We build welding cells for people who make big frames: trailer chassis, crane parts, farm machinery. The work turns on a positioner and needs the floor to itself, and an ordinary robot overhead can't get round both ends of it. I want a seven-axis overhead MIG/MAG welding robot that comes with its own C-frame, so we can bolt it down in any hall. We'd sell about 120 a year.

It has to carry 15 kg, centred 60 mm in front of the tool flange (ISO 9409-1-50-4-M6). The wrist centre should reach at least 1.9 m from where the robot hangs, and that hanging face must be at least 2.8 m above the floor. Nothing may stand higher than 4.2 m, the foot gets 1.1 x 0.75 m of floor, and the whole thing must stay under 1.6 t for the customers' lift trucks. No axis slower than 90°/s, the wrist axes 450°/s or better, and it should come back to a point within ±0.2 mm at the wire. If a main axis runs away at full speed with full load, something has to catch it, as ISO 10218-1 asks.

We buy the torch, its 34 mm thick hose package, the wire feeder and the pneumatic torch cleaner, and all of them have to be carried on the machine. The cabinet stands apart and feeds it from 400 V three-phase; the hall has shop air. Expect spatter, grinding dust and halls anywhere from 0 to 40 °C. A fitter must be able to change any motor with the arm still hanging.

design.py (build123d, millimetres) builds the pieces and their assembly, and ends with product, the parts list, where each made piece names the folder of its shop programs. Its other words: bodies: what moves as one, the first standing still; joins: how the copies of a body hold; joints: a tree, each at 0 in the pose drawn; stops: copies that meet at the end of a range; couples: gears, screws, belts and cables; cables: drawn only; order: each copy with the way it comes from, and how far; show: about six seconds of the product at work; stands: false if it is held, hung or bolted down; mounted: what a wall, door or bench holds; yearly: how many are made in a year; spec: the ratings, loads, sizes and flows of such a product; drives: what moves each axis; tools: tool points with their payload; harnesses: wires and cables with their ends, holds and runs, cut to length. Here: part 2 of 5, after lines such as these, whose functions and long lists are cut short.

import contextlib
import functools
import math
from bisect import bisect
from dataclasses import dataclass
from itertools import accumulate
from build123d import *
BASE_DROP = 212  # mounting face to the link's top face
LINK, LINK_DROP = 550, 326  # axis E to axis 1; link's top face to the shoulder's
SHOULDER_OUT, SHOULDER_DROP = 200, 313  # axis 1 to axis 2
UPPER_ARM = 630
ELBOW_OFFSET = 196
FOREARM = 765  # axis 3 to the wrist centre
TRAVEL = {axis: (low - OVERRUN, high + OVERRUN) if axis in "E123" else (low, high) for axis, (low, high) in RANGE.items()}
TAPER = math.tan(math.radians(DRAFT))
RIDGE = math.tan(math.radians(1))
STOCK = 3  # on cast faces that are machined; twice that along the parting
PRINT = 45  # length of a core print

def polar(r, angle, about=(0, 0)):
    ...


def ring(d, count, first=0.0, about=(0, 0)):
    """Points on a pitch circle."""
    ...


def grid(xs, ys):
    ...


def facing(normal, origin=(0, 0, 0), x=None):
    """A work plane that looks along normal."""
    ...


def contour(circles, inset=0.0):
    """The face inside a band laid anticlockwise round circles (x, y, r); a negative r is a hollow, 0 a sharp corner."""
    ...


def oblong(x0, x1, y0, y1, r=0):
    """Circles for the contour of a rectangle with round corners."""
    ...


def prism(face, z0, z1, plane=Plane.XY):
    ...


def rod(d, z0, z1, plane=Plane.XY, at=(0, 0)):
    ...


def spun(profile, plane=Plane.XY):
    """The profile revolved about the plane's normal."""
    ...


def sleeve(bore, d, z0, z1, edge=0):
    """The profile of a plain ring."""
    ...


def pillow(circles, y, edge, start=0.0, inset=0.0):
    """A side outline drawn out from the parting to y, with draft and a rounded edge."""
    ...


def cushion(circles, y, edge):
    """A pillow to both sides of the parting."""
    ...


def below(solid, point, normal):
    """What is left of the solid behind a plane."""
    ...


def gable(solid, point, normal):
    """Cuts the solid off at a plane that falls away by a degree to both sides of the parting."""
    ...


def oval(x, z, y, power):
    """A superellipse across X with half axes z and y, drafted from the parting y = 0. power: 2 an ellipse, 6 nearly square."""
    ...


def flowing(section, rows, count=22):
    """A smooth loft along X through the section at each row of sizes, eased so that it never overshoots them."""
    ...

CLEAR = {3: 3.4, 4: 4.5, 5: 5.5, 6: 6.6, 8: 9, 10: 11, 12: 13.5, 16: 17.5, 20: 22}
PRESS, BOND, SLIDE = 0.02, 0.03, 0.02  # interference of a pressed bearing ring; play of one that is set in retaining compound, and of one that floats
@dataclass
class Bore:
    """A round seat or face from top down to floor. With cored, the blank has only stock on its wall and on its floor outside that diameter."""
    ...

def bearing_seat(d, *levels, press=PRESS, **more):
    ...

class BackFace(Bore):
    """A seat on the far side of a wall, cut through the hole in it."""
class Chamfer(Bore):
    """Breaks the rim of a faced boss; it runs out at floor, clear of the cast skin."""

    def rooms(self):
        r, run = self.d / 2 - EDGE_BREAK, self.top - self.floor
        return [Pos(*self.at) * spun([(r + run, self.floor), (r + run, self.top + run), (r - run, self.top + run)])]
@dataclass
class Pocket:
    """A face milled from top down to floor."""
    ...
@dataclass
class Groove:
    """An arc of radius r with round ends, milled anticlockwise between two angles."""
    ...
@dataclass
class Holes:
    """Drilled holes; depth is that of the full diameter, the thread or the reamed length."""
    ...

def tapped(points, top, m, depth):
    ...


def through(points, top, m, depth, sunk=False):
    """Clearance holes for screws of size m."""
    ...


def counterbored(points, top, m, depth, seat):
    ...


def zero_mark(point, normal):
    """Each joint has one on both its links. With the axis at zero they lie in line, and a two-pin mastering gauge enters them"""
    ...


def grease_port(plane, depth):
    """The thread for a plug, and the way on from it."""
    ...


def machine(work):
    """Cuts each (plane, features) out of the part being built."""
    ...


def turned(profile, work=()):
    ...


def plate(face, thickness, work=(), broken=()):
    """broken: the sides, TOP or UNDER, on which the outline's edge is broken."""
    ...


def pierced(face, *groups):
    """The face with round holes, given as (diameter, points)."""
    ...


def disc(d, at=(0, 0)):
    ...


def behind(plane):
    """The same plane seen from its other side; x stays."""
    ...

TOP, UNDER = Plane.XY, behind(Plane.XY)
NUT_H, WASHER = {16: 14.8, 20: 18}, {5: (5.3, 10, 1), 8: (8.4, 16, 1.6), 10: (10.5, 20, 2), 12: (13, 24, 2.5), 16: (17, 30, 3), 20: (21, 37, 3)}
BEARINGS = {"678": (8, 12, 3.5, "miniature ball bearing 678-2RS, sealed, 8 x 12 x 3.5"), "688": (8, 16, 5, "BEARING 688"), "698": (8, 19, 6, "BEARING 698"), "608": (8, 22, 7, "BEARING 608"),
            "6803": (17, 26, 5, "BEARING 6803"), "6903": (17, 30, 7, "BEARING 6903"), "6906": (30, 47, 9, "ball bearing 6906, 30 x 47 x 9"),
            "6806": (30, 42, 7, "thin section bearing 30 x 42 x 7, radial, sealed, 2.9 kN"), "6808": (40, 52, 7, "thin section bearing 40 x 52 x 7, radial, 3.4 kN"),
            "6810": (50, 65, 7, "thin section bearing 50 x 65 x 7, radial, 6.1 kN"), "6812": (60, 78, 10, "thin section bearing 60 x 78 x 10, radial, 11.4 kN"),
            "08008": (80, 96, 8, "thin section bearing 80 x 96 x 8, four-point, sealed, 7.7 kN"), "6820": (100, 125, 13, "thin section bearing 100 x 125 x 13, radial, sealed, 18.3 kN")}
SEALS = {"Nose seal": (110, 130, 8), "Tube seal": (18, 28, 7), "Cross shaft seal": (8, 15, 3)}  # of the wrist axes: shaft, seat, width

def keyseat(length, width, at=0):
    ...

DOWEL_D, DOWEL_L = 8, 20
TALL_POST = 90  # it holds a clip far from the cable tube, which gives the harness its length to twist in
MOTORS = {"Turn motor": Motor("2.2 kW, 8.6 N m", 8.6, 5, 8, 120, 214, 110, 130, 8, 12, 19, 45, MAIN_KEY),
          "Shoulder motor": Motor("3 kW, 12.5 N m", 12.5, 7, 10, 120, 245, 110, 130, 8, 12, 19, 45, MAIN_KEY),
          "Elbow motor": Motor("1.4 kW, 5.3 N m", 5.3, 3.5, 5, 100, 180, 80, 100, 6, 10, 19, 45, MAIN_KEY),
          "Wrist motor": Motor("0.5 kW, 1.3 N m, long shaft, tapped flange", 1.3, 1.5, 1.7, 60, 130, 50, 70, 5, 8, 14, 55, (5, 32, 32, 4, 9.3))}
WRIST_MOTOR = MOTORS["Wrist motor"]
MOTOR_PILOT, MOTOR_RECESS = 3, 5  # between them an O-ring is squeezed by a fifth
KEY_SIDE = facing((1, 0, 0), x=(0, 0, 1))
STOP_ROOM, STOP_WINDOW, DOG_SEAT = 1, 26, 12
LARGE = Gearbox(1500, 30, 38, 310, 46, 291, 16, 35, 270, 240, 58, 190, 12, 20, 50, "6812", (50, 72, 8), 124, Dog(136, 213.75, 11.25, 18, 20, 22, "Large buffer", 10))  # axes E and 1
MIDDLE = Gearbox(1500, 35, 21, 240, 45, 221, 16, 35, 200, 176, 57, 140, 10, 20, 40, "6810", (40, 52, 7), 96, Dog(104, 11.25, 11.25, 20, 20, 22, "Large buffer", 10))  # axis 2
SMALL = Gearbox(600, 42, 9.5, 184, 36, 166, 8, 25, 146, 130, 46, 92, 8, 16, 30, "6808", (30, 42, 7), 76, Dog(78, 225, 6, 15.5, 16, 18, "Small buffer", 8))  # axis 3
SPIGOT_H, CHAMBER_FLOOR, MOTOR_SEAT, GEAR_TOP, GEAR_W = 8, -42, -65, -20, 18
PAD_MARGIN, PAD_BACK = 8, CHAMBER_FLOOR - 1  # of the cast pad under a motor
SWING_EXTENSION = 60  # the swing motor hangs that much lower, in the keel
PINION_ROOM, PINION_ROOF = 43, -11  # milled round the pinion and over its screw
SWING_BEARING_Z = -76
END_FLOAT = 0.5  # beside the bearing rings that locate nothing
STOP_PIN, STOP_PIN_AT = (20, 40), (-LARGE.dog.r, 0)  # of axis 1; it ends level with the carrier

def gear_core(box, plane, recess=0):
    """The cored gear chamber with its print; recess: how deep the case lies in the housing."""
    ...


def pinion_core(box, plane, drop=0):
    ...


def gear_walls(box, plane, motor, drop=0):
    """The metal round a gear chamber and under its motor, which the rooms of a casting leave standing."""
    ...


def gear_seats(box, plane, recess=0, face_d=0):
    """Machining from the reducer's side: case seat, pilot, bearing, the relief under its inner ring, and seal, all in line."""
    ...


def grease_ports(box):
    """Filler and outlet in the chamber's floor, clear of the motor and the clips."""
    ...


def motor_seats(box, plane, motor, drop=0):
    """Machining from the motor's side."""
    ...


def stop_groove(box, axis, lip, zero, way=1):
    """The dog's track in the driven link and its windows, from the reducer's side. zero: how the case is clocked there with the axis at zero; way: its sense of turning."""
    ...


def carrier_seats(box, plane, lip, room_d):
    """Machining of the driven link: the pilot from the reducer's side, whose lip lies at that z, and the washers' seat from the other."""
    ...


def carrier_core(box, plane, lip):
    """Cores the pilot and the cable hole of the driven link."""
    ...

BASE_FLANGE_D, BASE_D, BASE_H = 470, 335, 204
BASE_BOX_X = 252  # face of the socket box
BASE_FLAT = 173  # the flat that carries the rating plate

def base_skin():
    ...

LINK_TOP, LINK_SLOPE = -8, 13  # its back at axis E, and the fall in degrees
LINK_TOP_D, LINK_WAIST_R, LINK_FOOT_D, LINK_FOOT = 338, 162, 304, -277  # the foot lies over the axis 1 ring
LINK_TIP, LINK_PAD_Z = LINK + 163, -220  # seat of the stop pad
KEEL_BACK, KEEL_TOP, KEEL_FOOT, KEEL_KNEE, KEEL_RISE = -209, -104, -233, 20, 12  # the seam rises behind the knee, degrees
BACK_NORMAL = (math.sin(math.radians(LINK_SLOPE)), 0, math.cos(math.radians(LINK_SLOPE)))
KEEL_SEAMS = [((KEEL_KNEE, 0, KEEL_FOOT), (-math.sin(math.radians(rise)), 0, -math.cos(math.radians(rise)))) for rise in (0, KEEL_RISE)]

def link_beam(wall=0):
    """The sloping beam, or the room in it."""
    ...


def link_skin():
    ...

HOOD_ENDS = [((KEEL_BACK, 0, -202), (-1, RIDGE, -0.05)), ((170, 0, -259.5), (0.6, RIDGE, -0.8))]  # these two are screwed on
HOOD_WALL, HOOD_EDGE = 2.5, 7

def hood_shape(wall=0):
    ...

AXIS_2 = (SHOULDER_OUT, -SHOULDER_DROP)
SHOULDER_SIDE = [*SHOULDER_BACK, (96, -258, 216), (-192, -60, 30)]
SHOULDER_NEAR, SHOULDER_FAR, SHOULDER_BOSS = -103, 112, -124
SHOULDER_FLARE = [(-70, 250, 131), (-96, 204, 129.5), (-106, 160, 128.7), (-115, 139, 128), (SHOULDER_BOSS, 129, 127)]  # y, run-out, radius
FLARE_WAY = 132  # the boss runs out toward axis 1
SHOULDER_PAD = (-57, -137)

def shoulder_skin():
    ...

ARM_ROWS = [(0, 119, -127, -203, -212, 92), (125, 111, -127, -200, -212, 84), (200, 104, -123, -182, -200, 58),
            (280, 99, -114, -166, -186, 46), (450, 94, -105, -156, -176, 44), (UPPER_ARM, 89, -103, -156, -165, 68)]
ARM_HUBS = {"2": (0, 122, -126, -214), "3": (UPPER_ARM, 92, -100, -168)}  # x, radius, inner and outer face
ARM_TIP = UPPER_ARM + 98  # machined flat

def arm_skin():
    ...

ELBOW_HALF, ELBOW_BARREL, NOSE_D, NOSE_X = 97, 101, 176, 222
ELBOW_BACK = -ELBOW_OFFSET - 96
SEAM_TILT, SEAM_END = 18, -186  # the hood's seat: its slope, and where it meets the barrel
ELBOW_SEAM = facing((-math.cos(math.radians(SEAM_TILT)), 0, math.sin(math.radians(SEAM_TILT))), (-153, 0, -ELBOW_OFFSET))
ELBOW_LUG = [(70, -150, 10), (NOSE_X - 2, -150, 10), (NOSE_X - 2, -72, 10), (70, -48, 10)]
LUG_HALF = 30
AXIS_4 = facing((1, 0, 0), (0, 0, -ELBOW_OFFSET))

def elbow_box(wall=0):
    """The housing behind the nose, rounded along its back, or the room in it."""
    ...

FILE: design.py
@functools.cache
def elbow_skin():
    with BuildPart() as skin:
        add(elbow_box())
        add(cushion(ELBOW_LUG, LUG_HALF, 5))
        add(spun([(0, -60), (NOSE_D / 2 + 4, -60), (NOSE_D / 2, NOSE_X + 10), (0, NOSE_X + 10)], AXIS_4))
        for hand in (1, -1):  # the hood's seat, up to the barrel
            ends = [Wire.make_polygon([(hand * x, y - RIDGE * x, z - RIDGE * x) for y, z in ((SEAM_END - 2, 5), (200, 5), (200, 200), (SEAM_END - 2, 200))]) for x in (0, 120)]
            add(ELBOW_SEAM * Solid.make_loft(ends, ruled=True), mode=Mode.SUBTRACT)
    return gable(skin.part, (NOSE_X + 5, 0, 0), (1, 0, 0))


# Elbow hood, in the plane of its seat: x across, y away from axis 3
ELBOW_HOOD_RIM = [(-82, -170, 14), (82, -170, 14), (34, 37, 62), (-34, 37, 62)]
ELBOW_HOOD_FOOT = [(-68, -162, 18), (68, -162, 18), (30, 39, 56), (-30, 39, 56)]
ELBOW_HOOD_TOP = [(-62, -140, 18), (62, -140, 18), (28, 26, 52), (-28, 26, 52)]
ELBOW_HOOD_H = 46


def elbow_hood_shape(wall=0):
    shape = Solid.make_loft([contour(ELBOW_HOOD_FOOT, wall).outer_wire(), Pos(0, 0, ELBOW_HOOD_H + 2) * contour(ELBOW_HOOD_TOP, wall).outer_wire()], ruled=True)
    roof = contour([(-200, -20, 0), (120, -20, 0), (120, ELBOW_HOOD_H - wall, 0), (-25, ELBOW_HOOD_H - 60, 60 - wall), (-200, 8 - wall, 0)])
    shape = (shape & prism(roof, -100, 100, Plane.YZ)).solid()
    flanks = [face for face in shape.faces() if abs(face.normal_at().Z) < 0.7]
    return shape.fillet(HOOD_EDGE - wall, [edge for face in flanks for edge in face.edges() if edge.bounding_box().min.Z > 1])


# Forearm: x along axis 4, from axis 3
WRIST_ROOT, WRIST_HALF, WRIST_NECK, WRIST_R = -130, 59, 49, 58
FOREARM_START, FOREARM_END = NOSE_X + 2, FOREARM + WRIST_ROOT
FOREARM_ROWS = [(FOREARM_START - 8, 65, 65, 2), (400, 66, 65, 2.1), (560, 64, 62, 2.3), (598, 57, 61, 4.5), (FOREARM_END + 40, 51, 60, 7)]
FOREARM_PANEL = [(272, -19, 6), (430, -15, 6), (430, 15, 6), (272, 19, 6)]
FOREARM_ARCH = [(FOREARM_END - 22, 0, 45), (FOREARM_END + 30, -41, 6), (FOREARM_END + 30, 41, 6)]  # swells out to each wrist cover


@functools.cache
def forearm_skin():
    with BuildPart() as skin:
        add(flowing(oval, FOREARM_ROWS, 16))
        for hand in (1, -1):
            add(pillow(FOREARM_PANEL, hand * 68, 2, hand * 50))
            add(pillow(FOREARM_ARCH, hand * 64, 4, hand * 25))
    return skin.part


# ---------------------------------------------------------------- castings: the outer shape with its stock, less cores, then machined
def casting(blank, cores, work):
    with BuildPart() as piece:
        add(blank)
        for core in cores:
            add(core, mode=Mode.SUBTRACT)
        machine(work)
    return piece.part


def grease_work(ports, plane):
    return behind(plane), [Holes(ports, 57, 10, 19, pitch=1)]


# Base
BASE_GEAR = Plane((0, 0, -BASE_DROP))
BASE_BOLTS = [polar(208, hand * angle) for angle in (45, 72, 113, 158) for hand in (1, -1)]
BASE_BOLT_SEAT = -16
BASE_DOWELS = [(0, 208), (0, -208)]
BASE_CLIP, BASE_EARTH = (LARGE.out_pcd / 2, 0), (30, 58)
BASE_BOND, BASE_BOND_SEAT = polar(223, -37.5), -25  # under the flange, for the earth lead to the boom
BASE_MOUTH = 312
SOCKET_FACE = facing((1, 0, -TAPER), (BASE_BOX_X - 98 * TAPER, 0, -98))
SOCKET_SCREWS = grid((-98, 98), (-70, 0, 70))
RATING_FACE = facing((0, -1, -TAPER), (0, -BASE_FLAT + 100 * TAPER, -100))
RATING_SCREWS = grid((-46, 46), (-36, 36))


@functools.cache
def base_blank():
    with BuildPart() as blank:
        add(base_skin())
        extrude(blank.faces().sort_by(Axis.Z)[-1], amount=STOCK)
    return blank.part


@functools.cache
def base_cores():
    floor, skirt = LARGE.face + LARGE.wall + STOCK - BASE_DROP, LARGE.d / 2 + 3
    with BuildPart() as room:
        add(prism(contour(oblong(-102, 102, -86, 82, 12)), -150, -16, SOCKET_FACE))
        add(spun(sleeve(0, BASE_D + 4, -BASE_H, floor, -6)), mode=Mode.SUBTRACT)
        add(spun([(0, floor), (153, floor, -10), (BASE_MOUTH / 2, STOCK), (BASE_MOUTH / 2 - 2, PRINT), (0, PRINT)]))
        add(prism(contour(oblong(-90, 90, -80, 80, 12)), -20, 12, SOCKET_FACE))
        add(Solid.make_loft([Pos(0, 0, -z) * contour(oblong(BASE_BOX_X - 3, BASE_BOX_X + PRINT, -100, 100, 8), TAPER * z).outer_wire() for z in (-STOCK, 186)], ruled=True) - base_blank())
        add(spun([(0, -PRINT), (skirt, -PRINT), (skirt + 2, BASE_DROP - BASE_H), (skirt, LARGE.case + 4, -3), (0, LARGE.case + 4)], BASE_GEAR))
        add(carrier_core(LARGE, BASE_GEAR, LARGE.case + 4))
    return [room.part]


def base_work():
    pilot, (plane, seat) = carrier_seats(LARGE, BASE_GEAR, LARGE.case + 4, 216)
    top, bond, bond_seat = BASE_DROP + STOCK, (BASE_BOND[0], -BASE_BOND[1]), -BASE_BOND_SEAT - BASE_DROP
    return [(plane, [Pocket(pierced(contour([(0, 0, 275), (240, -90, 60), (240, 90, 60)]), (BASE_MOUTH - 70, [(0, 0)])), top, BASE_DROP, cutter=63), *seat,
                     tapped([BASE_CLIP, BASE_EARTH], LARGE.face + LARGE.wall, 5, 10), tapped([BASE_BOND], BASE_DROP, 5, 7 - BASE_BOND_SEAT),
                     Holes(BASE_DOWELS, BASE_DROP, DOWEL_D, 38, reamed=True), through(BASE_BOLTS, BASE_DROP, 16, 20)]),
            (pilot[0], [*pilot[1], *stop_groove(LARGE, "E", LARGE.case + 4, 0), *(Bore(26, 42 - BASE_DROP, -BASE_BOLT_SEAT - BASE_DROP, at) for at in BASE_BOLTS),
                        Bore(18, 42 - BASE_DROP, bond_seat, bond)])]


TOOLING_HOLES = [(0, 135), (0, -135)]  # hold the casting for its first cut
TOOLING_JIG = [(BASE_GEAR, [through(TOOLING_HOLES, LARGE.face + LARGE.wall + STOCK, 8, 32)])]
BASE_JIG = [(SOCKET_FACE, [tapped(SOCKET_SCREWS, 1, 5, 13)]), (RATING_FACE, [tapped(RATING_SCREWS, 0, 4, 9)]), zero_mark((0, BASE_D / 2 - 1, 6 - BASE_H), (0, 1, 0))]


def make_base():
    return casting(base_blank(), base_cores(), TOOLING_JIG + base_work() + BASE_JIG)


def rating_plate_face():
    return pierced(contour(oblong(-53, 53, -43, 43, 3)), (CLEAR[4], RATING_SCREWS))


def make_rating_plate():
    return plate(rating_plate_face(), 1.5)


# Socket plate, with the encoder board on its inside
SOCKET_PLATE_T = 6
SOCKETS = {"Motor": ((0, -59), 130), "Signal": ((-44, 59), 70)}  # place and screw pitch of the bulkhead housings, sizes 24 B and 6 B, 57 wide over their levers
SOCKET_BACK = -12
SOCKET_HOLES = [(x + u, y + v) for (x, y), pitch in SOCKETS.values() for u, v in grid((-pitch / 2, pitch / 2), (-16, 16))]
BOARD_SIZE, BOARD_AT, BOARD_HOLES, BOARD_T, BOARD_POST = (150, 64), (0, 0), grid((-70, 70), (-27, 27)), 1.6, 10
CELL_AT, CELL_HOLES = (-56, -17), [(2.75, 6), (49.25, -6)]  # the AA holder's plus pin, and its holes from there
EARTH_BAR_AT, EARTH_BAR_H, EARTH_BAR_HOLES = (42, 62), 10, grid((-37, 37), (0,))  # on a bare patch of the plate
EARTH_WAYS = [(6 * k - 27, 0) for k in range(10)]


def moved_to(points, *places):
    return [(x + u, y + v) for u, v in places for x, y in points]


def socket_plate_face():
    cutouts = [Pos(*at) * contour(oblong(9 - pitch / 2, pitch / 2 - 9, -17.5, 17.5, 3)).outer_wire() for at, pitch in SOCKETS.values()]
    return pierced(Face(contour(oblong(-106, 106, -92, 92, 8)).outer_wire(), cutouts), (CLEAR[5], SOCKET_SCREWS))


SOCKET_PLATE_JIG = [(TOP, [tapped(SOCKET_HOLES + moved_to(EARTH_BAR_HOLES, EARTH_BAR_AT), SOCKET_PLATE_T, 4, 8), tapped(moved_to(BOARD_HOLES, BOARD_AT), SOCKET_PLATE_T, 3, 8)])]


def make_socket_plate():
    return plate(socket_plate_face(), SOCKET_PLATE_T, SOCKET_PLATE_JIG)


def make_socket(kind):
    x = SOCKETS[kind][1] / 2
    with BuildPart() as socket:
        extrude(pierced(contour(oblong(-x - 5, x + 5, -21, 21, 4)), (CLEAR[4], grid((-x, x), (-16, 16)))), amount=4, dir=(0, 0, 1))
        add(prism(contour(oblong(5 - x, x - 5, -20, 20, 4)), 0, 28))
        add(prism(contour(oblong(10 - x, x - 10, -17, 17, 3)), SOCKET_BACK, 0))
        add(prism(contour(oblong(10 - x, x - 10, -16, 16, 2)), 14, 28), mode=Mode.SUBTRACT)
        for hand in (1, -1):  # the locking levers on their pivots
            add(rod(5, -28.5, 28.5, Plane.XZ, (hand * (x - 18), 10)))
            add([prism(contour([(hand * (x - 18), 10, 5), (hand * (x - 12), 32, 4)]), y - 1, y + 1, Plane.XZ) for y in (-26, 26)])
    return socket.part


def make_earth_bar():
    return plate(contour(oblong(-42, 42, -4.5, 4.5)), EARTH_BAR_H, [(TOP, [through(EARTH_BAR_HOLES, EARTH_BAR_H, 4, EARTH_BAR_H), Holes(EARTH_WAYS, EARTH_BAR_H, 4, 7)])])


def make_encoder_board():
    w, h = BOARD_SIZE
    return plate(pierced(contour(oblong(-w / 2, w / 2, -h / 2, h / 2)), (3.2, BOARD_HOLES), (2.6, moved_to(CELL_HOLES, CELL_AT))), BOARD_T)


# Swing link
SWING_GEAR = Plane((0, 0, 0), x_dir=(-1, 0, 0))
TIP_GEAR = Plane((LINK, 0, -LINK_DROP))
LINK_WALL, LINK_MOUTH = 11, 222
LID_FACE = facing(BACK_NORMAL, (LINK, 0, LINK_TOP + 3 - LINK * math.tan(math.radians(LINK_SLOPE))), (0, 1, 0))
LID_D, LID_SCREWS = 262, ring(246, 6)
LINK_PAD_FACE = facing((1, 0, 0), (LINK_TIP, 0, LINK_PAD_Z), (0, 0, 1))
PAD_SCREWS = [(-22, 0), (22, 0)]
LINK_SIDE = facing((0.025, -1, 0), (275, -165, -134), (1, 0.025, 0))
LINK_SIDE_PCD, SIDE_BOSS_D = 80, 12  # the lowest accessory hole lies on the belly's round, and is drilled from a flat boss
LINK_CLIPS = [(92, 17), (-LARGE.out_pcd / 2, 0)]  # under the swing gear, and from axis 1
HOOD_SCREWS = [Plane(Plane(point, (-c, 0, a), (a, hand * b, c)).location * Pos(0, -22 * hand)) for point, (a, b, c) in HOOD_ENDS for hand in (1, -1)]
HOOD_LUGS = [oblong(KEEL_BACK, -170, -214, -170, 4), oblong(140, 200, -268, -225, 4)]
HOOD_LUG_HALF, HOOD_LUG_CHEEK = 36, 8
HOOD_LUG_ROOM = [(120, -252, 5), (150, -252, 5), (205, -211, 5), (120, -211, 5)]  # the front lug is cored out through the keel's wall
FEED_RIB, FEED_RIB_H = (LINK - 44, LINK - 14), 7  # inside the flank that is cast uppermost, a rib feeds the lid's seat from the riser
# The keel's walls run up into the swing motor's pad, carry it along both sides, and blend into the belly ahead of it
SWING_PAD_X, SWING_PAD_Z = MOTORS["Turn motor"].square / 2 + PAD_MARGIN - LARGE.offset, PAD_BACK - SWING_EXTENSION
KEEL_ROOM_HALF, KEEL_BLEND = 76, 15
KEEL_WEB = [(KEEL_BACK, -170, 0), (50, -170, 0), (SWING_PAD_X + KEEL_BLEND, -130, -KEEL_BLEND), (SWING_PAD_X, SWING_PAD_Z, 0), (KEEL_BACK, SWING_PAD_Z, 0)]
SWING_FILLER, SWING_OUTLET = (-58, 58), facing((0, 1, 0), (0, LINK_TOP_D / 2, -18))  # grease goes in from the keel, and out at the top
# Axis 1 leaves no room for a dog. Its pin meets a finger of ductile steel, which bends aside at 32 to 51 kN and takes 900 J.
# The finger's plate lies in a slot of the link, and is renewed from under the lid
FINGER_X, FINGER_T, FINGER_HALF, FINGER_EDGE, FINGER_SLOT = -145, 20, 42, 8, 113
FINGER_ROOT, FINGER_TOP = (12, 92), 136  # half width and height of the root
FINGER_LEG = 10  # width of a leg's tip, which ends the finger's travel
FINGER_FACE = Plane.YZ.offset(FINGER_X)
FINGER_SCREWS = [Plane((*polar(LINK_WAIST_R, angle), 82), (0, 0, 1), polar(1, angle)) for angle in (168, 192)]


@functools.cache
def link_blank():
    with BuildPart() as blank:
        add(link_skin())
        add(gable(rod(LINK_FOOT_D, LINK_FOOT - 10, LINK_FOOT, at=(LINK, 0)), (0, 0, LINK_FOOT - 2 * STOCK), (0, 0, -1)))
        add(gable(rod(LID_D, -10, 10, LID_FACE), LID_FACE.offset(5).origin, BACK_NORMAL))
        for lug, (point, (a, _, c)) in zip(HOOD_LUGS, HOOD_ENDS):
            add(gable(cushion(lug, HOOD_LUG_HALF, 0), Vector(point) - Vector(a, 0, c).normalized() * HOOD_WALL, (a, 0, c)))
        add(LINK_SIDE * Pos(0, -LINK_SIDE_PCD / 2) * spun([(0, -9), (SIDE_BOSS_D / 2 + 3, -9), (SIDE_BOSS_D / 2, 0), (0, 0)]))
    return blank.part


@functools.cache
def link_cores():
    floor = LARGE.face + LARGE.wall + STOCK
    with BuildPart() as room:
        add(link_beam(LINK_WALL))
        add(prism(contour(oblong(*FEED_RIB, 0, LINK_WAIST_R)), LINK_FOOT, 0) - link_beam(LINK_WALL + FEED_RIB_H), mode=Mode.SUBTRACT)
        add(cushion(oblong(100, 370, KEEL_FOOT + LINK_WALL + 1, -150, 10), 73, 6))
        add(cushion(HOOD_LUG_ROOM, HOOD_LUG_HALF - HOOD_LUG_CHEEK, 3))
        add(rod(330, 0, floor + 2, TIP_GEAR), mode=Mode.SUBTRACT)
        add(gear_walls(LARGE, SWING_GEAR, MOTORS["Turn motor"], SWING_EXTENSION), mode=Mode.SUBTRACT)
        add(prism(contour(KEEL_WEB), -KEEL_ROOM_HALF - LINK_WALL, KEEL_ROOM_HALF + LINK_WALL, Plane.XZ), mode=Mode.SUBTRACT)
        add(rod(24, MOTOR_SEAT - STOCK, -40, at=LINK_CLIPS[0]), mode=Mode.SUBTRACT)
        add(below(cushion(oblong(-185, 132, KEEL_FOOT - PRINT, -100, 12), KEEL_ROOM_HALF, 6), (0, 0, MOTOR_SEAT - STOCK - SWING_EXTENSION), (0, 0, 1)))
        add(gable(rod(LINK_MOUTH, floor, 300, TIP_GEAR), LID_FACE.offset(PRINT).origin, BACK_NORMAL))
        add(gable(carrier_core(LARGE, TIP_GEAR, LINK_FOOT + LINK_DROP), (0, 0, LINK_FOOT - PRINT), (0, 0, -1)))
        add(gear_core(LARGE, SWING_GEAR))
        add(pinion_core(LARGE, SWING_GEAR, SWING_EXTENSION))
    return [room.part]


def link_work():
    lip, (_, bearing, width, _) = LINK_FOOT + LINK_DROP, BEARINGS["6906"]
    (foot, pilot), (top, [seat]) = carrier_seats(LARGE, TIP_GEAR, lip, LINK_MOUTH - 4)
    under, motor = motor_seats(LARGE, SWING_GEAR, MOTORS["Turn motor"], SWING_EXTENSION)
    clip, pinion, cored = (-LINK_CLIPS[0][0], LINK_CLIPS[0][1]), (LARGE.offset, 0), PINION_ROOM - 2 * STOCK
    recess, mouth, floor = SWING_EXTENSION - MOTOR_SEAT - MOTOR_RECESS, 2 - SWING_BEARING_Z, -SWING_BEARING_Z - width - END_FLOAT
    # The pinion's bearing passes a wide lead and floats, greased, in a short seat, so that it comes out with the motor
    steady = [Bore(bearing + 8, recess, mouth, pinion, cored=cored), bearing_seat(bearing, mouth, floor, pinion, press=-SLIDE, cored=cored, mouth=mouth)]
    roof = -LARGE.face - STOP_ROOM
    track = [Groove(LARGE.dog.r, (start, start + 180), STOP_PIN[0] + 2 * STOP_ROOM, -lip, roof) for start in (-90, 90)]
    slot = Pocket(contour(oblong(FINGER_X, FINGER_X + FINGER_T + 1, -FINGER_HALF - 0.2, FINGER_HALF + 0.2, FINGER_EDGE + 0.5)), -lip, -FINGER_SLOT, cutter=16)
    root, seats = gear_seats(LARGE, SWING_GEAR, face_d=LINK_TOP_D + 8)
    return [(root, [*seats, Chamfer(LINK_TOP_D, 0, -4)]),
            (foot, [Bore(LINK_FOOT_D + 8, 2 * STOCK - lip, -lip, cored=LARGE.carrier - 10), *pilot, *track, slot,
                    Pocket(contour(oblong(LINK_TIP - LINK, LINK_TIP - LINK + 26, -56, 56, 11)), -lip - 14, -LINK_DROP - LINK_PAD_Z - 41, skimmed=True)]),
            (top, [Pocket(disc(seat.d), seat.top, seat.floor, cutter=63), tapped(LINK_CLIPS[1:], seat.floor, 5, 10)]),
            (under, [*motor, *steady, Bore(28, STOCK + 1 - MOTOR_SEAT, -MOTOR_SEAT, clip), tapped([clip], -MOTOR_SEAT, 5, 10)]),
            (LID_FACE, [Bore(LID_D + 6, 2 * STOCK, 0, cored=LINK_MOUTH - 4), tapped(LID_SCREWS, 0, 5, 19)])]


def accessory_holes(pcd, top, depth, at=(0, 0)):
    return [tapped(ring(pcd, 8, about=at), top, 6, depth), tapped([at], top, 8, 25)]


LINK_JIG = [(LINK_SIDE, accessory_holes(LINK_SIDE_PCD, 2, 21)), (LINK_PAD_FACE, [tapped(PAD_SCREWS, 0, 6, 12)]), grease_work([SWING_FILLER], SWING_GEAR),
            grease_port(SWING_OUTLET, 50), zero_mark((0, -LINK_TOP_D / 2, -6), (0, -1, 0)), zero_mark((LINK, LINK_WAIST_R, -250), (0, 1, 0)),
            *((plane, [tapped([(0, 0)], 1 - HOOD_WALL, 5, 15)]) for plane in HOOD_SCREWS),
            *((Plane(TIP_GEAR.location * plane.location), [through([(0, 0)], 0, 6, 15, sunk=True)]) for plane in FINGER_SCREWS)]


def make_swing_link():
    return casting(link_blank(), link_cores(), link_work() + LINK_JIG)


FINGER_JIG = [(Plane(FINGER_FACE.location.inverse() * plane.location), [tapped([(0, 0)], -12, 6, 15)]) for plane in FINGER_SCREWS]


def finger_face():
    """The finger stands between two legs, which clear the pin."""
    tip, legs = LARGE.dog.r * math.sin(math.radians(TRAVEL["1"][1])) - STOP_PIN[0] / 2, LARGE.face + 2 * STOP_ROOM
    half = [(tip, LARGE.case + STOP_ROOM, 0), (tip, legs, 0), (FINGER_ROOT[0] + 3, FINGER_ROOT[1], -3), (FINGER_HALF - FINGER_LEG, legs, 0), (FINGER_HALF, legs, 0), (FINGER_HALF, FINGER_TOP, 0)]
    return contour(half + [(-x, y, r) for x, y, r in reversed(half)])


def make_stop_finger():
    with BuildPart() as finger:
        extrude(finger_face(), amount=FINGER_T, dir=(0, 0, 1))
        flanks = finger.edges().filter_by(Axis.Y).group_by(Axis.X)
        fillet(flanks[0] + flanks[-1], FINGER_EDGE)
        machine(FINGER_JIG)
    return finger.part


HOOD_TRIMS = [Plane(point, (0, 1, 0), -Vector(normal)).offset(-0.2) for point, normal in KEEL_SEAMS]
LINK_HOOD_JIG = [(plane, [through([(0, 0)], 1, 5, HOOD_WALL + 2)]) for plane in HOOD_SCREWS]


def make_link_hood():
    with BuildPart() as hood:
        add(hood_shape())
        add(hood_shape(HOOD_WALL), mode=Mode.SUBTRACT)
        add(below(prism(disc(900), 0, 200, HOOD_TRIMS[0]), HOOD_TRIMS[1].origin, -HOOD_TRIMS[1].z_dir), mode=Mode.SUBTRACT)
        machine(LINK_HOOD_JIG)
    return hood.part


def link_lid_face():
    return pierced(disc(LID_D), (CLEAR[5], LID_SCREWS))


def make_link_lid():
    return plate(link_lid_face(), 2)


PAD_T = 10  # the pads take knocks at the link's tip and under the shoulder; the hard stops lie inside the joints
PAD_PLAN = oblong(-37, 37, -32, 32, 8)
PAD_WORK = [(TOP, [through(PAD_SCREWS, PAD_T, 6, PAD_T, sunk=True)])]


def make_stop_pad():
    return plate(contour(PAD_PLAN), PAD_T, PAD_WORK)


# Shoulder
TURN_GEAR = SWING_GEAR
LIFT_SEAT = -73
LIFT_GEAR = facing((0, -1, 0), (SHOULDER_OUT, LIFT_SEAT, -SHOULDER_DROP), Plane.XZ.from_local_coords(polar(1, FLARE_WAY)))
SHOULDER_WALL = 11
SHOULDER_WINDOWS = [[(*AXIS_2, 90), (150, -160, 42), (12, -112, 20), (20, -222, 26)], [(-48, -102, 10), (-165, -102, 10), (-48, -168, 10)]]
SHOULDER_POCKET = [(-173, -110, 30), (-173, -265, 30), (17, -378, 30), (53, -342, 30), (-4, -215, -12), (-50, -110, 30)]  # round the axis 1 motor, open to the back
SHOULDER_POCKET_R = 25  # the torque of axis 1 passes round the corners of that opening
SHOULDER_PAD_FACE = facing((0, 0, -1), (238, 42, -SHOULDER_DROP - 138))
# Place and y of each clip's boss, height of its post, the way of its loop, and its size
SHOULDER_CLIPS = {"neck": ((17, -225), -30, 20, 180, 17), "turn": ((30, -150), -30, TALL_POST, 145, 8), "lift": ((158, -363), -8, TALL_POST, 240, 13)}
SHOULDER_PLUG = facing((-0.11, -0.54, -0.83), (-22, -108, -52), (0.54, -0.11, 0))
OUTLET_WAY = 67.5  # opposite that plug, between two case screws
SHOULDER_OUTLET = facing((*polar(1, OUTLET_WAY), 0), (*polar(LARGE.d / 2, OUTLET_WAY), -13), (0, 0, 1))  # grease goes in at the floor, and out above the teeth
FAR_SIDE = behind(Plane.XZ)


@functools.cache
def shoulder_blank():
    x, _, z = SHOULDER_PAD_FACE.origin
    with BuildPart() as blank:
        add(shoulder_skin())
        add(gable(rod(LARGE.d, -5, 10), (0, 0, 2 * STOCK), (0, 0, 1)))
        add(pillow(oblong(x - 42, x + 42, z - 5, z + 35, 6), 78, 3))
    return blank.part


@functools.cache
def shoulder_cores():
    with BuildPart() as room:
        add(pillow(SHOULDER_SIDE, SHOULDER_FAR - SHOULDER_WALL, 14, inset=SHOULDER_WALL))
        add(pillow(SHOULDER_SIDE, SHOULDER_NEAR + 18, 10, inset=SHOULDER_WALL))
        add(cushion(SHOULDER_POCKET, 76, SHOULDER_POCKET_R))
        add(gear_walls(LARGE, TURN_GEAR, MOTORS["Turn motor"]), mode=Mode.SUBTRACT)
        add(gear_walls(MIDDLE, LIFT_GEAR, MOTORS["Shoulder motor"]), mode=Mode.SUBTRACT)
        add([rod(24, -y - STOCK, 100, Plane.XZ, at) for at, y, *_ in SHOULDER_CLIPS.values()], mode=Mode.SUBTRACT)
        add([pillow(window, SHOULDER_FAR + PRINT, 0, SHOULDER_FAR - 30) for window in SHOULDER_WINDOWS])
        add(gear_core(LARGE, TURN_GEAR))
        add(gear_core(MIDDLE, LIFT_GEAR, LIFT_SEAT - SHOULDER_BOSS))
        for box, plane in ((LARGE, TURN_GEAR), (MIDDLE, LIFT_GEAR)):
            add(pinion_core(box, plane))
    return [room.part]


def clip_seats(clips):
    """Spot faces and threads for clips that stand toward +y."""
    return FAR_SIDE, [cut for (x, z), y, *_ in clips for cut in (Bore(26, y + 17, y, (x, -z)), tapped([(x, -z)], y, 5, 10))]


def shoulder_work():
    x, _, z = SHOULDER_PAD_FACE.origin
    top, seats = gear_seats(LARGE, TURN_GEAR, face_d=LARGE.d + 8)
    return [(top, [*seats, Chamfer(LARGE.d, 0, -2)]), motor_seats(LARGE, TURN_GEAR, MOTORS["Turn motor"]),
            (FAR_SIDE, [Pocket(contour(oblong(x - 58, x + 58, -z, 30 - z, 11)), 80, -2, skimmed=True)]),
            gear_seats(MIDDLE, LIFT_GEAR, LIFT_SEAT - SHOULDER_BOSS), motor_seats(MIDDLE, LIFT_GEAR, MOTORS["Shoulder motor"]), clip_seats(SHOULDER_CLIPS.values())]


SHOULDER_JIG = [(Plane.XZ, [*accessory_holes(74, 3 - SHOULDER_NEAR, 13, SHOULDER_PAD), tapped([(-12, -205)], -SHOULDER_NEAR, 8, 12)]),
                (SHOULDER_PAD_FACE, [tapped(PAD_SCREWS, 0, 6, 21)]), (SHOULDER_PLUG, [Holes([(0, 0)], 2, 10, 22, pitch=1)]),
                zero_mark((0, LARGE.d / 2, -6), (0, 1, 0)), zero_mark((SHOULDER_OUT + SHOULDER_FLARE[-2][2], SHOULDER_FLARE[-2][0], -SHOULDER_DROP), (1, 0, 0)),
                grease_port(SHOULDER_OUTLET, 32), grease_work(grease_ports(MIDDLE), LIFT_GEAR)]


def make_shoulder():
    return casting(shoulder_blank(), shoulder_cores(), shoulder_work() + SHOULDER_JIG)


# Upper arm and its caps
ELBOW_SEAT = -58

ARM_GEARS = {"2": (MIDDLE, facing((0, -1, 0), (0, LIFT_SEAT, 0))), "3": (SMALL, facing((0, -1, 0), (UPPER_ARM, ELBOW_SEAT, 0)))}
ARM_STOPS = {"2": (FLARE_WAY + 90, -1), "3": (0, 1)}  # clocking and sense of the reducers' cases
ARM_WALL = 8
ARM_CLIPS, ARM_EARTH = {"2": (67, 0), "3": (-35, 0)}, (0, -46)
CAPS = {"2": (200, 170, ring(186, 3)), "3": (138, 112, [polar(62, angle) for angle in (-50, 50, 180)])}  # diameter, opening, screws
CAP_RECESS, CAP_RIM, CAP_H = 2, 3, 8
ARM_PLUGS, ARM_PLUG_SEAT = [(112, -66), (112, 66)], 210


def arm_room_section(x, half, inner, flank, crown, flat):
    top = [(inner - ARM_WALL - 5, half - ARM_WALL - 6, 5), (flank + ARM_WALL + 6, half - ARM_WALL - 8, 6), (crown + ARM_WALL + 8, flat, 8)]
    return Plane.YZ.offset(x) * contour(top + [(y, -z, r) for y, z, r in reversed(top)]).outer_wire()


@functools.cache
def arm_blank():
    with BuildPart() as blank:
        add(arm_skin())
        for x, r, inner, _ in ARM_HUBS.values():
            add(spun([(0, 0), (r - 1, 0), (r - 2, STOCK), (0, STOCK)], facing((0, 1, 0), (x, inner, 0))))
    return blank.part


@functools.cache
def arm_cores():
    with BuildPart() as room:
        add(flowing(arm_room_section, ARM_ROWS))
        for axis, (box, plane) in ARM_GEARS.items():
            _, r, inner, outer = ARM_HUBS[axis]
            floor, roof, mouth = box.face + box.wall + STOCK, plane.origin.Y - outer, CAPS[axis][1] / 2
            add(rod(2 * r, 0, floor, plane), mode=Mode.SUBTRACT)
            add(spun([(0, floor), (r - 9, floor, -5), (r - 10, roof - 13, -6), (mouth, roof - 13), (mouth, roof), (mouth - 2, roof + PRINT), (0, roof + PRINT)], plane))
            add(carrier_core(box, plane, plane.origin.Y - inner))
    return [room.part]


def arm_work():
    inside, outside = [], []
    for axis, (box, plane) in ARM_GEARS.items():
        (_, r, inner, outer), (d, mouth, screws) = ARM_HUBS[axis], CAPS[axis]
        lip, roof = plane.origin.Y - inner, plane.origin.Y - outer
        (back, pilot), (_, seat) = carrier_seats(box, plane, lip, mouth - 3)
        inside.append((back, [Bore(2 * r + 2, STOCK - lip, -lip, cored=box.carrier - 10), *pilot, *stop_groove(box, axis, lip, *ARM_STOPS[axis])]))
        outside.append((plane, [Bore(d + 1, roof + 5, roof - CAP_RECESS, cored=mouth), *seat, tapped(screws, roof - CAP_RECESS, 4, 13),
                                tapped([ARM_CLIPS[axis], *[ARM_EARTH] * (axis == "2")], box.face + box.wall, 5, 10)]))
    return [*inside, *outside, (Plane.XZ, [*(Bore(20, ARM_PLUG_SEAT + 5, ARM_PLUG_SEAT, at) for at in ARM_PLUGS), Holes(ARM_PLUGS, ARM_PLUG_SEAT, 14, 12),
                                           Pocket(contour(oblong(ARM_TIP, ARM_TIP + 28, -60, 60, 11)), 166, 103)])]


ARM_JIG = [zero_mark((x, inner - 18, r - 0.5), (0, 0, 1)) for x, r, inner, _ in ARM_HUBS.values()]


def make_upper_arm():
    return casting(arm_blank(), arm_cores(), arm_work() + ARM_JIG)


def cap_profile(axis):
    d, mouth, _ = CAPS[axis]
    return [(0, 0), (d / 2, 0), (d / 2, CAP_RIM, 0.5), (mouth / 2, CAP_RIM, -2), (mouth / 2 - 6, CAP_H, -8), (0, CAP_H)]


def cap_work(axis):
    return [(TOP, [through(CAPS[axis][2], CAP_RIM, 4, CAP_RIM)])]


def make_cap(axis):
    return turned(cap_profile(axis), cap_work(axis))


# Elbow housing
ELBOW_GEAR = facing((0, -1, 0), (0, ELBOW_SEAT, 0), (0, 0, -1))
ELBOW_WALL = 10
ELBOW_WINDOW = [(0, 0, 86), (-46, -120, 20), (70, -120, 20)]
ELBOW_HATCH = [(-96, -214, 8), (-4, -214, 8), (34, -168, 8), (-96, -168, 8)]
HATCH_SCREWS = [(x, -z) for x, z, _ in ELBOW_HATCH]
BACK_FACE = facing((0, 0, -1), (-92, 0, ELBOW_BACK - 1))  # the cover over the axis 4 belt
BACK_COVER, BACK_SCREWS = oblong(-62, 62, -36, 36, 8), grid((-54, 54), (-28, 28))
NOSE_PLUG = facing((0, *polar(1, 30)), (114, *polar(NOSE_D / 2 + 1.8, 30, (0, -ELBOW_OFFSET))))
ELBOW_CLIPS = {"elbow": ((66, -28), 7, 15, -30, 13), "wrist": ((68, -112), 7, 15, 0, 11)}
LOOP_POST = ((33, 56), 7, TALL_POST)  # the harness comes back along it from its loop on axis 3
ELBOW_BOSSES = [*ELBOW_CLIPS.values(), LOOP_POST]
ROLL_SEAT, ROLL_BODY, ROLL_HOLES = 146, 90, ring(102, 12)  # strain-wave unit of axis 4
NOSE_BEARING = 200  # 50 mm ahead of that unit's own, it shares the forearm's tilting moment
NOSE_SEAL_SEAT = NOSE_BEARING + BEARINGS["6820"][2]
DRIVE_X = 114
DRIVE_FACE = behind(AXIS_4).offset(DRIVE_X)  # the motor plate's seat; y runs away from axis 3
DRIVE_SCREWS = [(-62, 54), (62, 54), (0, -42)]
DRIVE_DOWELS, DRIVE_DOWEL_IN = grid((-72, 72), (38,)), 12  # they hold the plate's bearing on axis 4
GUARD_SCREWS = grid((-50, 50), (-67,))
ELBOW_HOOD_SCREWS = grid((-91, 91), (-150, 10))
LUG_HOLES = ring(26, 4, about=(170, -90))


@functools.cache
def elbow_blank():
    x, _, z = BACK_FACE.origin
    with BuildPart() as blank:
        add(elbow_skin())
        add(cushion(oblong(x - 66, x + 66, z - STOCK - 1, z + 8, 2), 39, 0))
    return blank.part


@functools.cache
def elbow_cores():
    with BuildPart() as room:
        add(gable(elbow_box(ELBOW_WALL), ELBOW_SEAM.offset(PRINT).origin, ELBOW_SEAM.z_dir))
        add(gable(spun([(0, -50), (NOSE_D / 2 - 2.5, -50), (NOSE_D / 2 - 2.5, 20), (NOSE_D / 2 - 7, 40), (NOSE_D / 2 - 10, ROLL_SEAT - 18, -10), (ROLL_BODY / 2 - STOCK, ROLL_SEAT - 18), (ROLL_BODY / 2 - STOCK, ROLL_SEAT + STOCK),
                        (56, ROLL_SEAT + STOCK), (56, NOSE_X + PRINT + 5), (0, NOSE_X + PRINT + 5)], AXIS_4), (NOSE_X + PRINT, 0, 0), (1, 0, 0)))
        add([wall & elbow_skin() for wall in gear_walls(SMALL, ELBOW_GEAR, MOTORS["Elbow motor"])], mode=Mode.SUBTRACT)
        add([rod(24, -y - STOCK, 40, Plane.XZ, at) for at, y, *_ in ELBOW_BOSSES], mode=Mode.SUBTRACT)
        add(prism(contour(oblong(-110, 110, SEAM_END - 40, SEAM_END + 14)), -10, PRINT + 5, ELBOW_SEAM), mode=Mode.SUBTRACT)
        lug = prism(contour([(*DRIVE_SCREWS[1], 11), (*DRIVE_DOWELS[1], 9), (88, 36, 8), (74, 65, 14)]), -20, STOCK, DRIVE_FACE)
        add([lug, lug.mirror(Plane.XZ)], mode=Mode.SUBTRACT)  # lugs and cross bar for the motor plate
        add(prism(contour([(0, -42, 10), (-18, -56, -6), (-92, -62, 0), (-92, -72, 0), (92, -72, 0), (92, -62, 0), (18, -56, -6)]), -18, STOCK, DRIVE_FACE), mode=Mode.SUBTRACT)
        add(pillow(ELBOW_WINDOW, ELBOW_HALF + PRINT, 0, ELBOW_HALF - 20))
        add(pillow([(x + u, z + v, r) for (x, z, r), (u, v) in zip(ELBOW_HATCH, ((14, 8), (-8, 8), (-22, -8), (14, -8)))], ELBOW_HALF + 20, 0, ELBOW_HALF - 20))
        add(cushion(oblong(BACK_FACE.origin.X - 46, BACK_FACE.origin.X + 46, ELBOW_BACK - 25, ELBOW_BACK + 25, 8), 24, 5))
        add(gear_core(SMALL, ELBOW_GEAR, ELBOW_SEAT + ELBOW_HALF))
        add(pinion_core(SMALL, ELBOW_GEAR))
    return [room.part]


def elbow_work():
    return [gear_seats(SMALL, ELBOW_GEAR, ELBOW_SEAT + ELBOW_HALF), motor_seats(SMALL, ELBOW_GEAR, MOTORS["Elbow motor"]), clip_seats(ELBOW_BOSSES),
            (FAR_SIDE, [tapped(HATCH_SCREWS, ELBOW_HALF, 5, 12)]),
            (AXIS_4, [Pocket(contour([(0, 0, 125), (0, 110, 65)]), NOSE_X + 2 * STOCK, NOSE_X, cutter=63), Bore(SEALS["Nose seal"][1], NOSE_X, NOSE_SEAL_SEAT + 1, cored=112, mouth=NOSE_X),
                      bearing_seat(BEARINGS["6820"][1], NOSE_SEAL_SEAT + 1, NOSE_BEARING, press=-2 * BOND, cored=112, mouth=NOSE_SEAL_SEAT + 1),
                      Bore(118, NOSE_BEARING, ROLL_SEAT + STOCK + 1, cored=112), Bore(117, ROLL_SEAT + STOCK + 1, ROLL_SEAT, cored=ROLL_BODY - 2 * STOCK), Bore(ROLL_BODY, ROLL_SEAT, ROLL_SEAT - 19, cored=ROLL_BODY - 2 * STOCK, mouth=ROLL_SEAT)]),
            (DRIVE_FACE, [Pocket(contour(DRIVE_PLATE, -1.5), STOCK + 1, 0, cutter=16), tapped(DRIVE_SCREWS, 0, 6, 14), tapped(GUARD_SCREWS, STOCK, 4, 10),
                          Holes(DRIVE_DOWELS, 0, 6, DRIVE_DOWEL_IN + 1, reamed=True)]),
            (ELBOW_SEAM, [Pocket(contour(oblong(-170, 170, SEAM_END, 140, 32)), 2 * STOCK, 0, cutter=63), tapped(ELBOW_HOOD_SCREWS, 0, 4, 11)]),
            (BACK_FACE, [Pocket(contour(BACK_COVER, -10), STOCK + 2, 0), tapped(BACK_SCREWS, 0, 4, 14)])]


ELBOW_JIG = [(AXIS_4, [tapped(ROLL_HOLES, ROLL_SEAT, 4, 12.5)]), grease_work(grease_ports(SMALL), ELBOW_GEAR), (NOSE_PLUG, [Holes([(0, 0)], 4, 14, 17)]),
             (Plane.XZ, [tapped(LUG_HOLES, LUG_HALF + 6, 8, 24)]), (FAR_SIDE, [tapped([(x, -z) for x, z in LUG_HOLES], LUG_HALF + 6, 8, 24)]),
             zero_mark((ELBOW_BARREL - 1.5, 16 - ELBOW_HALF, 0), (1, 0, 0)), zero_mark((NOSE_X - 8, 0, -ELBOW_OFFSET - NOSE_D / 2), (0, 0, -1))]


def make_elbow_housing():
    return casting(elbow_blank(), elbow_cores(), elbow_work() + ELBOW_JIG)


ELBOW_HOOD_JIG = [(TOP, [through(ELBOW_HOOD_SCREWS, HOOD_WALL, 4, HOOD_WALL)])]


def make_elbow_hood():
    with BuildPart() as hood:
        extrude(contour(ELBOW_HOOD_RIM), amount=HOOD_WALL, dir=(0, 0, 1))
        add(elbow_hood_shape())
        add(elbow_hood_shape(HOOD_WALL), mode=Mode.SUBTRACT)
        machine(ELBOW_HOOD_JIG)
    return hood.part


def hatch_face():
    return pierced(contour([(x, -z, r) for x, z, r in reversed(ELBOW_HATCH)]), (CLEAR[5], HATCH_SCREWS))


def make_elbow_hatch():
    return plate(hatch_face(), 2)


def back_cover_face():
    return pierced(contour(BACK_COVER), (CLEAR[4], BACK_SCREWS))


def make_elbow_back_cover():
    return plate(back_cover_face(), 2)


def belt_guard_face():
    """Shuts the belts under the hood off from the open motor pocket"""
    edge = [(62, -139, 14), (82, -112, -5), (81, -100, 4), (81, -65, 4)]
    return pierced(contour(edge + [(-x, y, r) for x, y, r in reversed(edge)]), (CLEAR[4], GUARD_SCREWS))


def make_belt_guard():
    return plate(belt_guard_face(), 2)


# Forearm
ROLL_FACE, ROLL_OUT_HOLES = ROLL_SEAT + 21, ring(57, 12)
FOREARM_MOUTH = 90
FOREARM_SCREWS = grid((-51, 51), (-30, 30))
# The nose seal runs on a hardened sleeve, which is bonded on the forearm
WEAR_SEAT, WEAR_D, WEAR_W = 105, SEALS["Nose seal"][0], FOREARM_START - NOSE_SEAL_SEAT - END_FLOAT
WEAR_SLEEVE = [((WEAR_SEAT + 2 * BOND) / 2, 0, 0.3), (WEAR_D / 2, 0, 1), (WEAR_D / 2, WEAR_W, 0.3), ((WEAR_SEAT + 2 * BOND) / 2, WEAR_W, 0.5)]


@functools.cache
def forearm_blank():
    with BuildPart() as blank:
        add(gable(gable(forearm_skin(), (FOREARM_START - 4, 0, 0), (-1, 0, 0)), (FOREARM_END + 4, 0, 0), (1, 0, 0)))
        add(gable(rod(BEARINGS["6820"][0] + 2 * STOCK, ROLL_FACE - 10, FOREARM_START, Plane.YZ), (ROLL_FACE - 6, 0, 0), (-1, 0, 0)))
        add(gable(rod(WEAR_SEAT + 2 * STOCK, NOSE_BEARING, FOREARM_START, Plane.YZ), (NOSE_SEAL_SEAT - 4, 0, 0), (-1, 0, 0)))
    return blank.part


def forearm_cores():
    start, end, mouth = ROLL_FACE - PRINT, FOREARM_END + PRINT, FOREARM_MOUTH / 2 - 2
    core = spun([(0, start - 5), (16, start - 5), (16, ROLL_FACE + 15), (42, ROLL_FACE + 15, -3), (44, FOREARM_START + 10), (58, FOREARM_START + 14, -6),
                 (58, 420, -300), (55, 575, -30), (mouth, 610, -20), (mouth, end + 5), (0, end + 5)], Plane.YZ)
    return [gable(gable(core, (start, 0, 0), (-1, 0, 0)), (end, 0, 0), (1, 0, 0))]


def forearm_work():
    journal, lip = BEARINGS["6820"][0], 2 - ROLL_FACE
    steps = [(journal - 1, lip, 1 - NOSE_BEARING), (journal + PRESS, 1 - NOSE_BEARING, -NOSE_SEAL_SEAT), (WEAR_SEAT, -NOSE_SEAL_SEAT, -FOREARM_START)]  # lead, journal, the sleeve's seat
    return [(Plane.YZ, [Bore(160, FOREARM_END + 2 * STOCK, FOREARM_END, cored=80), Bore(FOREARM_MOUTH, FOREARM_END, FOREARM_END - 6, cored=84, mouth=FOREARM_END, bored=True),
                        tapped(FOREARM_SCREWS, FOREARM_END, 6, 13)]),
            (behind(Plane.YZ), [Bore(120, lip + 5, lip, cored=28), *(Pocket(pierced(disc(160), (d, [(0, 0)])), top, floor) for d, top, floor in steps),
                                Bore(76, lip, -ROLL_FACE, mouth=lip, lead=0.5), Bore(40, -ROLL_FACE, -ROLL_FACE - 16),
                                BackFace(66, -ROLL_FACE - 12, -ROLL_FACE - 17), through(ROLL_OUT_HOLES, -ROLL_FACE, 4, 12)])]


FOREARM_JIG = [zero_mark((FOREARM_START + 6, 0, -FOREARM_ROWS[0][1]), (0, 0, -1))]


def make_forearm():
    return casting(forearm_blank(), forearm_cores(), forearm_work() + FOREARM_JIG)


def make_wear_sleeve():
    return turned(WEAR_SLEEVE)


# ---------------------------------------------------------------- wrist drives in the elbow
DRIVE_PLATE = [(-75, -44, 10), (75, -44, 10), (35, 33, 50), (-35, 33, 50)]
DRIVE_PLATE_T = 8
DRIVE_BELTS = {"4": (44, 231, 90), "5": (36, 216, -15), "6": (36, 216, 195)}  # teeth of both pulleys, length, the way to the motor
BELT_LEVELS = {"4": 13, "5": 33, "6": 52}  # behind the plate's seat
BELT_PITCH, BELT_W, PULLEY_W = 3, 6, 10  # 3GT
BELT_CENTRES = {axis: (length - teeth * BELT_PITCH) / 2 for axis, (teeth, length, _) in DRIVE_BELTS.items()}
WRIST_MOTORS = {axis: polar(BELT_CENTRES[axis], way) for axis, (_, _, way) in DRIVE_BELTS.items()}
BELT_TAKE_UP, MOTOR_GRIP = 1, 4  # each motor slides so far both ways to set its belt, and is clamped from the belt's side over so much of the plate


def motor_slots(width, top, floor, cutter, points=((0, 0),)):
    return [Pocket(contour([(*polar(hand * BELT_TAKE_UP, way, at), width / 2) for hand in (-1, 1)]), top, floor, cutter)
            for axis, (_, _, way) in DRIVE_BELTS.items() for at in moved_to(points, WRIST_MOTORS[axis])]


DRIVE_PLATE_WORK = [(TOP, [bearing_seat(BEARINGS["6806"][1], DRIVE_PLATE_T, 1, mouth=DRIVE_PLATE_T, lead=0.3), Bore(39, 1, -0.5),
                           *motor_slots(WRIST_MOTOR.pilot, DRIVE_PLATE_T, -0.5, 20), *motor_slots(WASHER[5][1] + 1, DRIVE_PLATE_T, MOTOR_GRIP, 8, WRIST_MOTOR.holes),
                           *motor_slots(CLEAR[5], MOTOR_GRIP, -0.5, 4, WRIST_MOTOR.holes), through(DRIVE_SCREWS, DRIVE_PLATE_T, 6, DRIVE_PLATE_T),
                           Holes(DRIVE_DOWELS, DRIVE_PLATE_T, 6 + SLIDE, DRIVE_PLATE_T + 0.5, reamed=True)])]


def make_motor_plate():
    return plate(contour(DRIVE_PLATE), DRIVE_PLATE_T, DRIVE_PLATE_WORK)


# The roll shaft is measured back from the motor plate's seat. The plate's bearing and the pulley slide onto its journal, so that the motors come out with their plate
ROLL_SHAFT_D, ROLL_JOURNAL, ROLL_SHAFT_BORE = 33, 29.98, 19
ROLL_SHAFT_START, ROLL_SHAFT_END = -DRIVE_X - ROLL_SEAT + 33.5, BELT_LEVELS["5"] - PULLEY_W / 2
ROLL_IN_D, ROLL_IN_HOLES = 47, ring(40, 6)
ROLL_KEY, ROLL_KEY_Z, ROLL_KEY_FLOOR, ROLL_KEYWAY_TO = (4, 8), BELT_LEVELS["4"] - 0.5, 12.5, 16.8
STEADY_SEAT = BEARINGS["6803"][1] - PRESS  # one at each end carries the bend tube
ROLL_SHAFT = [(ROLL_SHAFT_BORE / 2, ROLL_SHAFT_START + 4), (11.5, ROLL_SHAFT_START + 2), (STEADY_SEAT / 2, ROLL_SHAFT_START + 2), (STEADY_SEAT / 2, ROLL_SHAFT_START - 3, 0.3),
              (14.48, ROLL_SHAFT_START - 3, 0.5), (14.48, ROLL_SHAFT_START), (ROLL_IN_D / 2, ROLL_SHAFT_START), (ROLL_IN_D / 2, ROLL_SHAFT_START + 4),
              (ROLL_SHAFT_D / 2, ROLL_SHAFT_START + 4), (ROLL_SHAFT_D / 2, 1 - END_FLOAT), (ROLL_JOURNAL / 2, 1 - END_FLOAT), (ROLL_JOURNAL / 2, ROLL_SHAFT_END, 0.5),
              (ROLL_SHAFT_BORE / 2, ROLL_SHAFT_END)]
REAR_STEADY = ROLL_SHAFT_END - BEARINGS["6803"][2] - END_FLOAT  # clear of the tube's pulley: the tube is located in the wrist, and floats here as the forearm warms
ROLL_SHAFT_WORK = [(KEY_SIDE, [Pocket(keyseat(ROLL_KEY[1], ROLL_KEY[0], ROLL_KEY_Z), ROLL_JOURNAL / 2, ROLL_KEY_FLOOR, cutter=3)]),
                   (TOP, [bearing_seat(BEARINGS["6803"][1], ROLL_SHAFT_END, REAR_STEADY, mouth=ROLL_SHAFT_END, lead=0.3), Bore(23, REAR_STEADY, REAR_STEADY - END_FLOAT)])]
ROLL_SHAFT_JIG = [(UNDER, [through(ROLL_IN_HOLES, -ROLL_SHAFT_START, 3, 4)])]


def make_roll_shaft():
    return turned(ROLL_SHAFT, ROLL_SHAFT_WORK + ROLL_SHAFT_JIG)


# A standing tube covers the roll shaft, its flange and screws from the back of the reducer to the motors, and keeps their leads off them
ROLL_BACK, SHAFT_GUARD_HOLES = 27.5, ring(76, 3)
SHAFT_GUARD_L, SHAFT_GUARD_FLANGE, SHAFT_GUARD_WALL, SHAFT_GUARD_GAP = 104, (86, 3), 2, 2
SHAFT_GUARD_BELL = (15, 27)  # where it narrows


def make_shaft_guard():
    (d, thickness), (wide, narrow) = SHAFT_GUARD_FLANGE, SHAFT_GUARD_BELL
    bell, tube = ROLL_IN_D / 2 + SHAFT_GUARD_GAP, ROLL_SHAFT_D / 2 + SHAFT_GUARD_GAP
    outside = [(bell + SHAFT_GUARD_WALL, thickness, -3), (bell + SHAFT_GUARD_WALL, wide + 1, -6), (tube + SHAFT_GUARD_WALL, narrow + 1, -6), (tube + SHAFT_GUARD_WALL, SHAFT_GUARD_L, -1.5)]
    return turned([(bell, 0), (d / 2, 0), (d / 2, thickness, -1), *outside, (tube, SHAFT_GUARD_L), (tube, narrow), (bell, wide)],
                  [(TOP, [through(SHAFT_GUARD_HOLES, thickness, 3, thickness, sunk=True)])])


ROD_D, TUBE_D, FLAT = 8, 17, 0.4  # the light shafts, the bend tube, and the depth of the flats under their set screws
SET_SCREW_WAYS = {ROD_D: (0,), TUBE_D: (0, 90)}


def flats(*spans, d=ROD_D):
    return [(Plane(Rot(0, 0, way) * KEY_SIDE.location), [Pocket(contour(oblong(*span, -d / 2 - 1, d / 2 + 1, 2)), d / 2 + 1, d / 2 - FLAT, cutter=3) for span in spans]) for way in SET_SCREW_WAYS[d]]


# The pulleys in the wrist's cheeks have no room for a hub: each is keyed, set in retaining compound, and held by a washer and a screw in the shaft's end
CHEEK_KEY, CHEEK_KEY_FLOOR, CHEEK_KEYWAY_TO, CHEEK_SEAT = (2, 8), 2.8, 5, 8.5
END_WASHER, END_THREAD = (12, 2), 9.5


def end_keyseat(end):
    """It runs out at the shaft's end."""
    width, length = CHEEK_KEY
    return KEY_SIDE, [Pocket(keyseat(length + width, width, end - math.copysign(CHEEK_SEAT - width, end) / 2), ROD_D / 2, CHEEK_KEY_FLOOR, cutter=1.5, skimmed=True)]


# Strain-wave units: housing, output and input, each with its seat on z = 0 and its output looking up
BEND_HOLES, BEND_OUT_HOLES, BEND_FACE, BEND_SHAFT = ring(95, 12, 15), ring(46, 6, 30), 27, 4 + CHEEK_SEAT
TWIST_HOLES, TWIST_OUT_HOLES, TWIST_FACE = ring(54, 4, 45), ring(20, 6), 37
TWIST_DOWELS = ring(37, 2, 90)  # they clock the tool flange and carry its torque
WAVE_RATIO, WAVE_TORQUE = 50, {"4": 39, "5": 39, "6": 21}
STRAIN_WAVES = {
    "Roll": {"housing": ([(ROLL_IN_D / 2 + 1, -ROLL_BACK), (44.98, -ROLL_BACK, 0.8), (44.98, 0), (57.5, 0), (57.5, 9), (45, 9), (45, 18), (38.02, 18), (38.02, 14.05), (41.05, 14.05), (41.05, 5.95), (33, 5.95),
                          (33, -9.95), (31.04, -9.95), (31.04, -22.05), (ROLL_IN_D / 2 + 1, -22.05)], [(TOP, [through(ROLL_HOLES, 9, 4, 9)]), (UNDER, [Holes(SHAFT_GUARD_HOLES, ROLL_BACK, 3, 9)])]),
             "output": ([(17.6, 6), (30, 6), (30, -9.9), (31, -9.9), (31, 6), (41, 6), (41, 14), (37.98, 14), (37.98, 21, 0.5), (17.6, 21)], [(TOP, [Holes(ROLL_OUT_HOLES, 21, 4, 9)])]),
             "input": ([(14.5, -33.5), (ROLL_IN_D / 2, -33.5), (ROLL_IN_D / 2, -22), (31, -22), (31, -10), (17.5, -10), (17.5, 22), (14.5, 22)], [(UNDER, [Holes(ROLL_IN_HOLES, 33.5, 3, 7)])])},
    "Bend": {"housing": ([(4.04, -4), (52, -4), (52, 0), (42.98, 0), (42.98, 24, 0.8), (34.02, 24), (34.02, 22.05), (38.05, 22.05), (38.05, 15.95), (32, 15.95), (32, 0.95), (4.04, 0.95)],
                         [(UNDER, [through(BEND_HOLES, 4, 3, 4, sunk=True)])]),
             "output": ([(0, 11.05), (8, 11.05), (8, 16), (38, 16), (38, 22), (33.98, 22), (33.98, BEND_FACE, 0.5), (0, BEND_FACE)], [(TOP, [Holes(BEND_OUT_HOLES, BEND_FACE, 5, 8)])]),
             "input": ([(0, -BEND_SHAFT), (4, -BEND_SHAFT, 0.5), (4, 1), (31, 1), (31, 11), (0, 11)], [end_keyseat(-BEND_SHAFT), (UNDER, [Holes([(0, 0)], BEND_SHAFT, 3, END_THREAD)])])},
    "Twist": {"housing": ([(4.04, -3), (19.98, -3, 0.5), (19.98, 0), (32, 0), (32, 35, 1), (22.02, 35), (22.02, 30.05), (24.05, 30.05), (24.05, 23.95), (22, 23.95), (22, 3.95), (4.04, 3.95)],
                          [(TOP, counterbored(TWIST_HOLES, 35, 4, 35, 30.5))]),
              "output": ([(0, 12.05), (7, 12.05), (7, 24), (24, 24), (24, 30), (21.98, 30), (21.98, TWIST_FACE, 0.3), (0, TWIST_FACE)], [(TOP, [Holes(TWIST_OUT_HOLES, TWIST_FACE, 4, 9), Holes(TWIST_DOWELS, TWIST_FACE, 4, 6)])]),
              "input": ([(0, -43), (4, -43, 0.5), (4, 4), (21, 4), (21, 12), (0, 12)], flats((-43, -33.5)))}}


def make_strain_wave(unit, part):
    return turned(*STRAIN_WAVES[unit][part])


# Belts and pulleys
PULLEY_TEETH, HUB_SLIT, HUB_JAW = 36, 1, 3.5
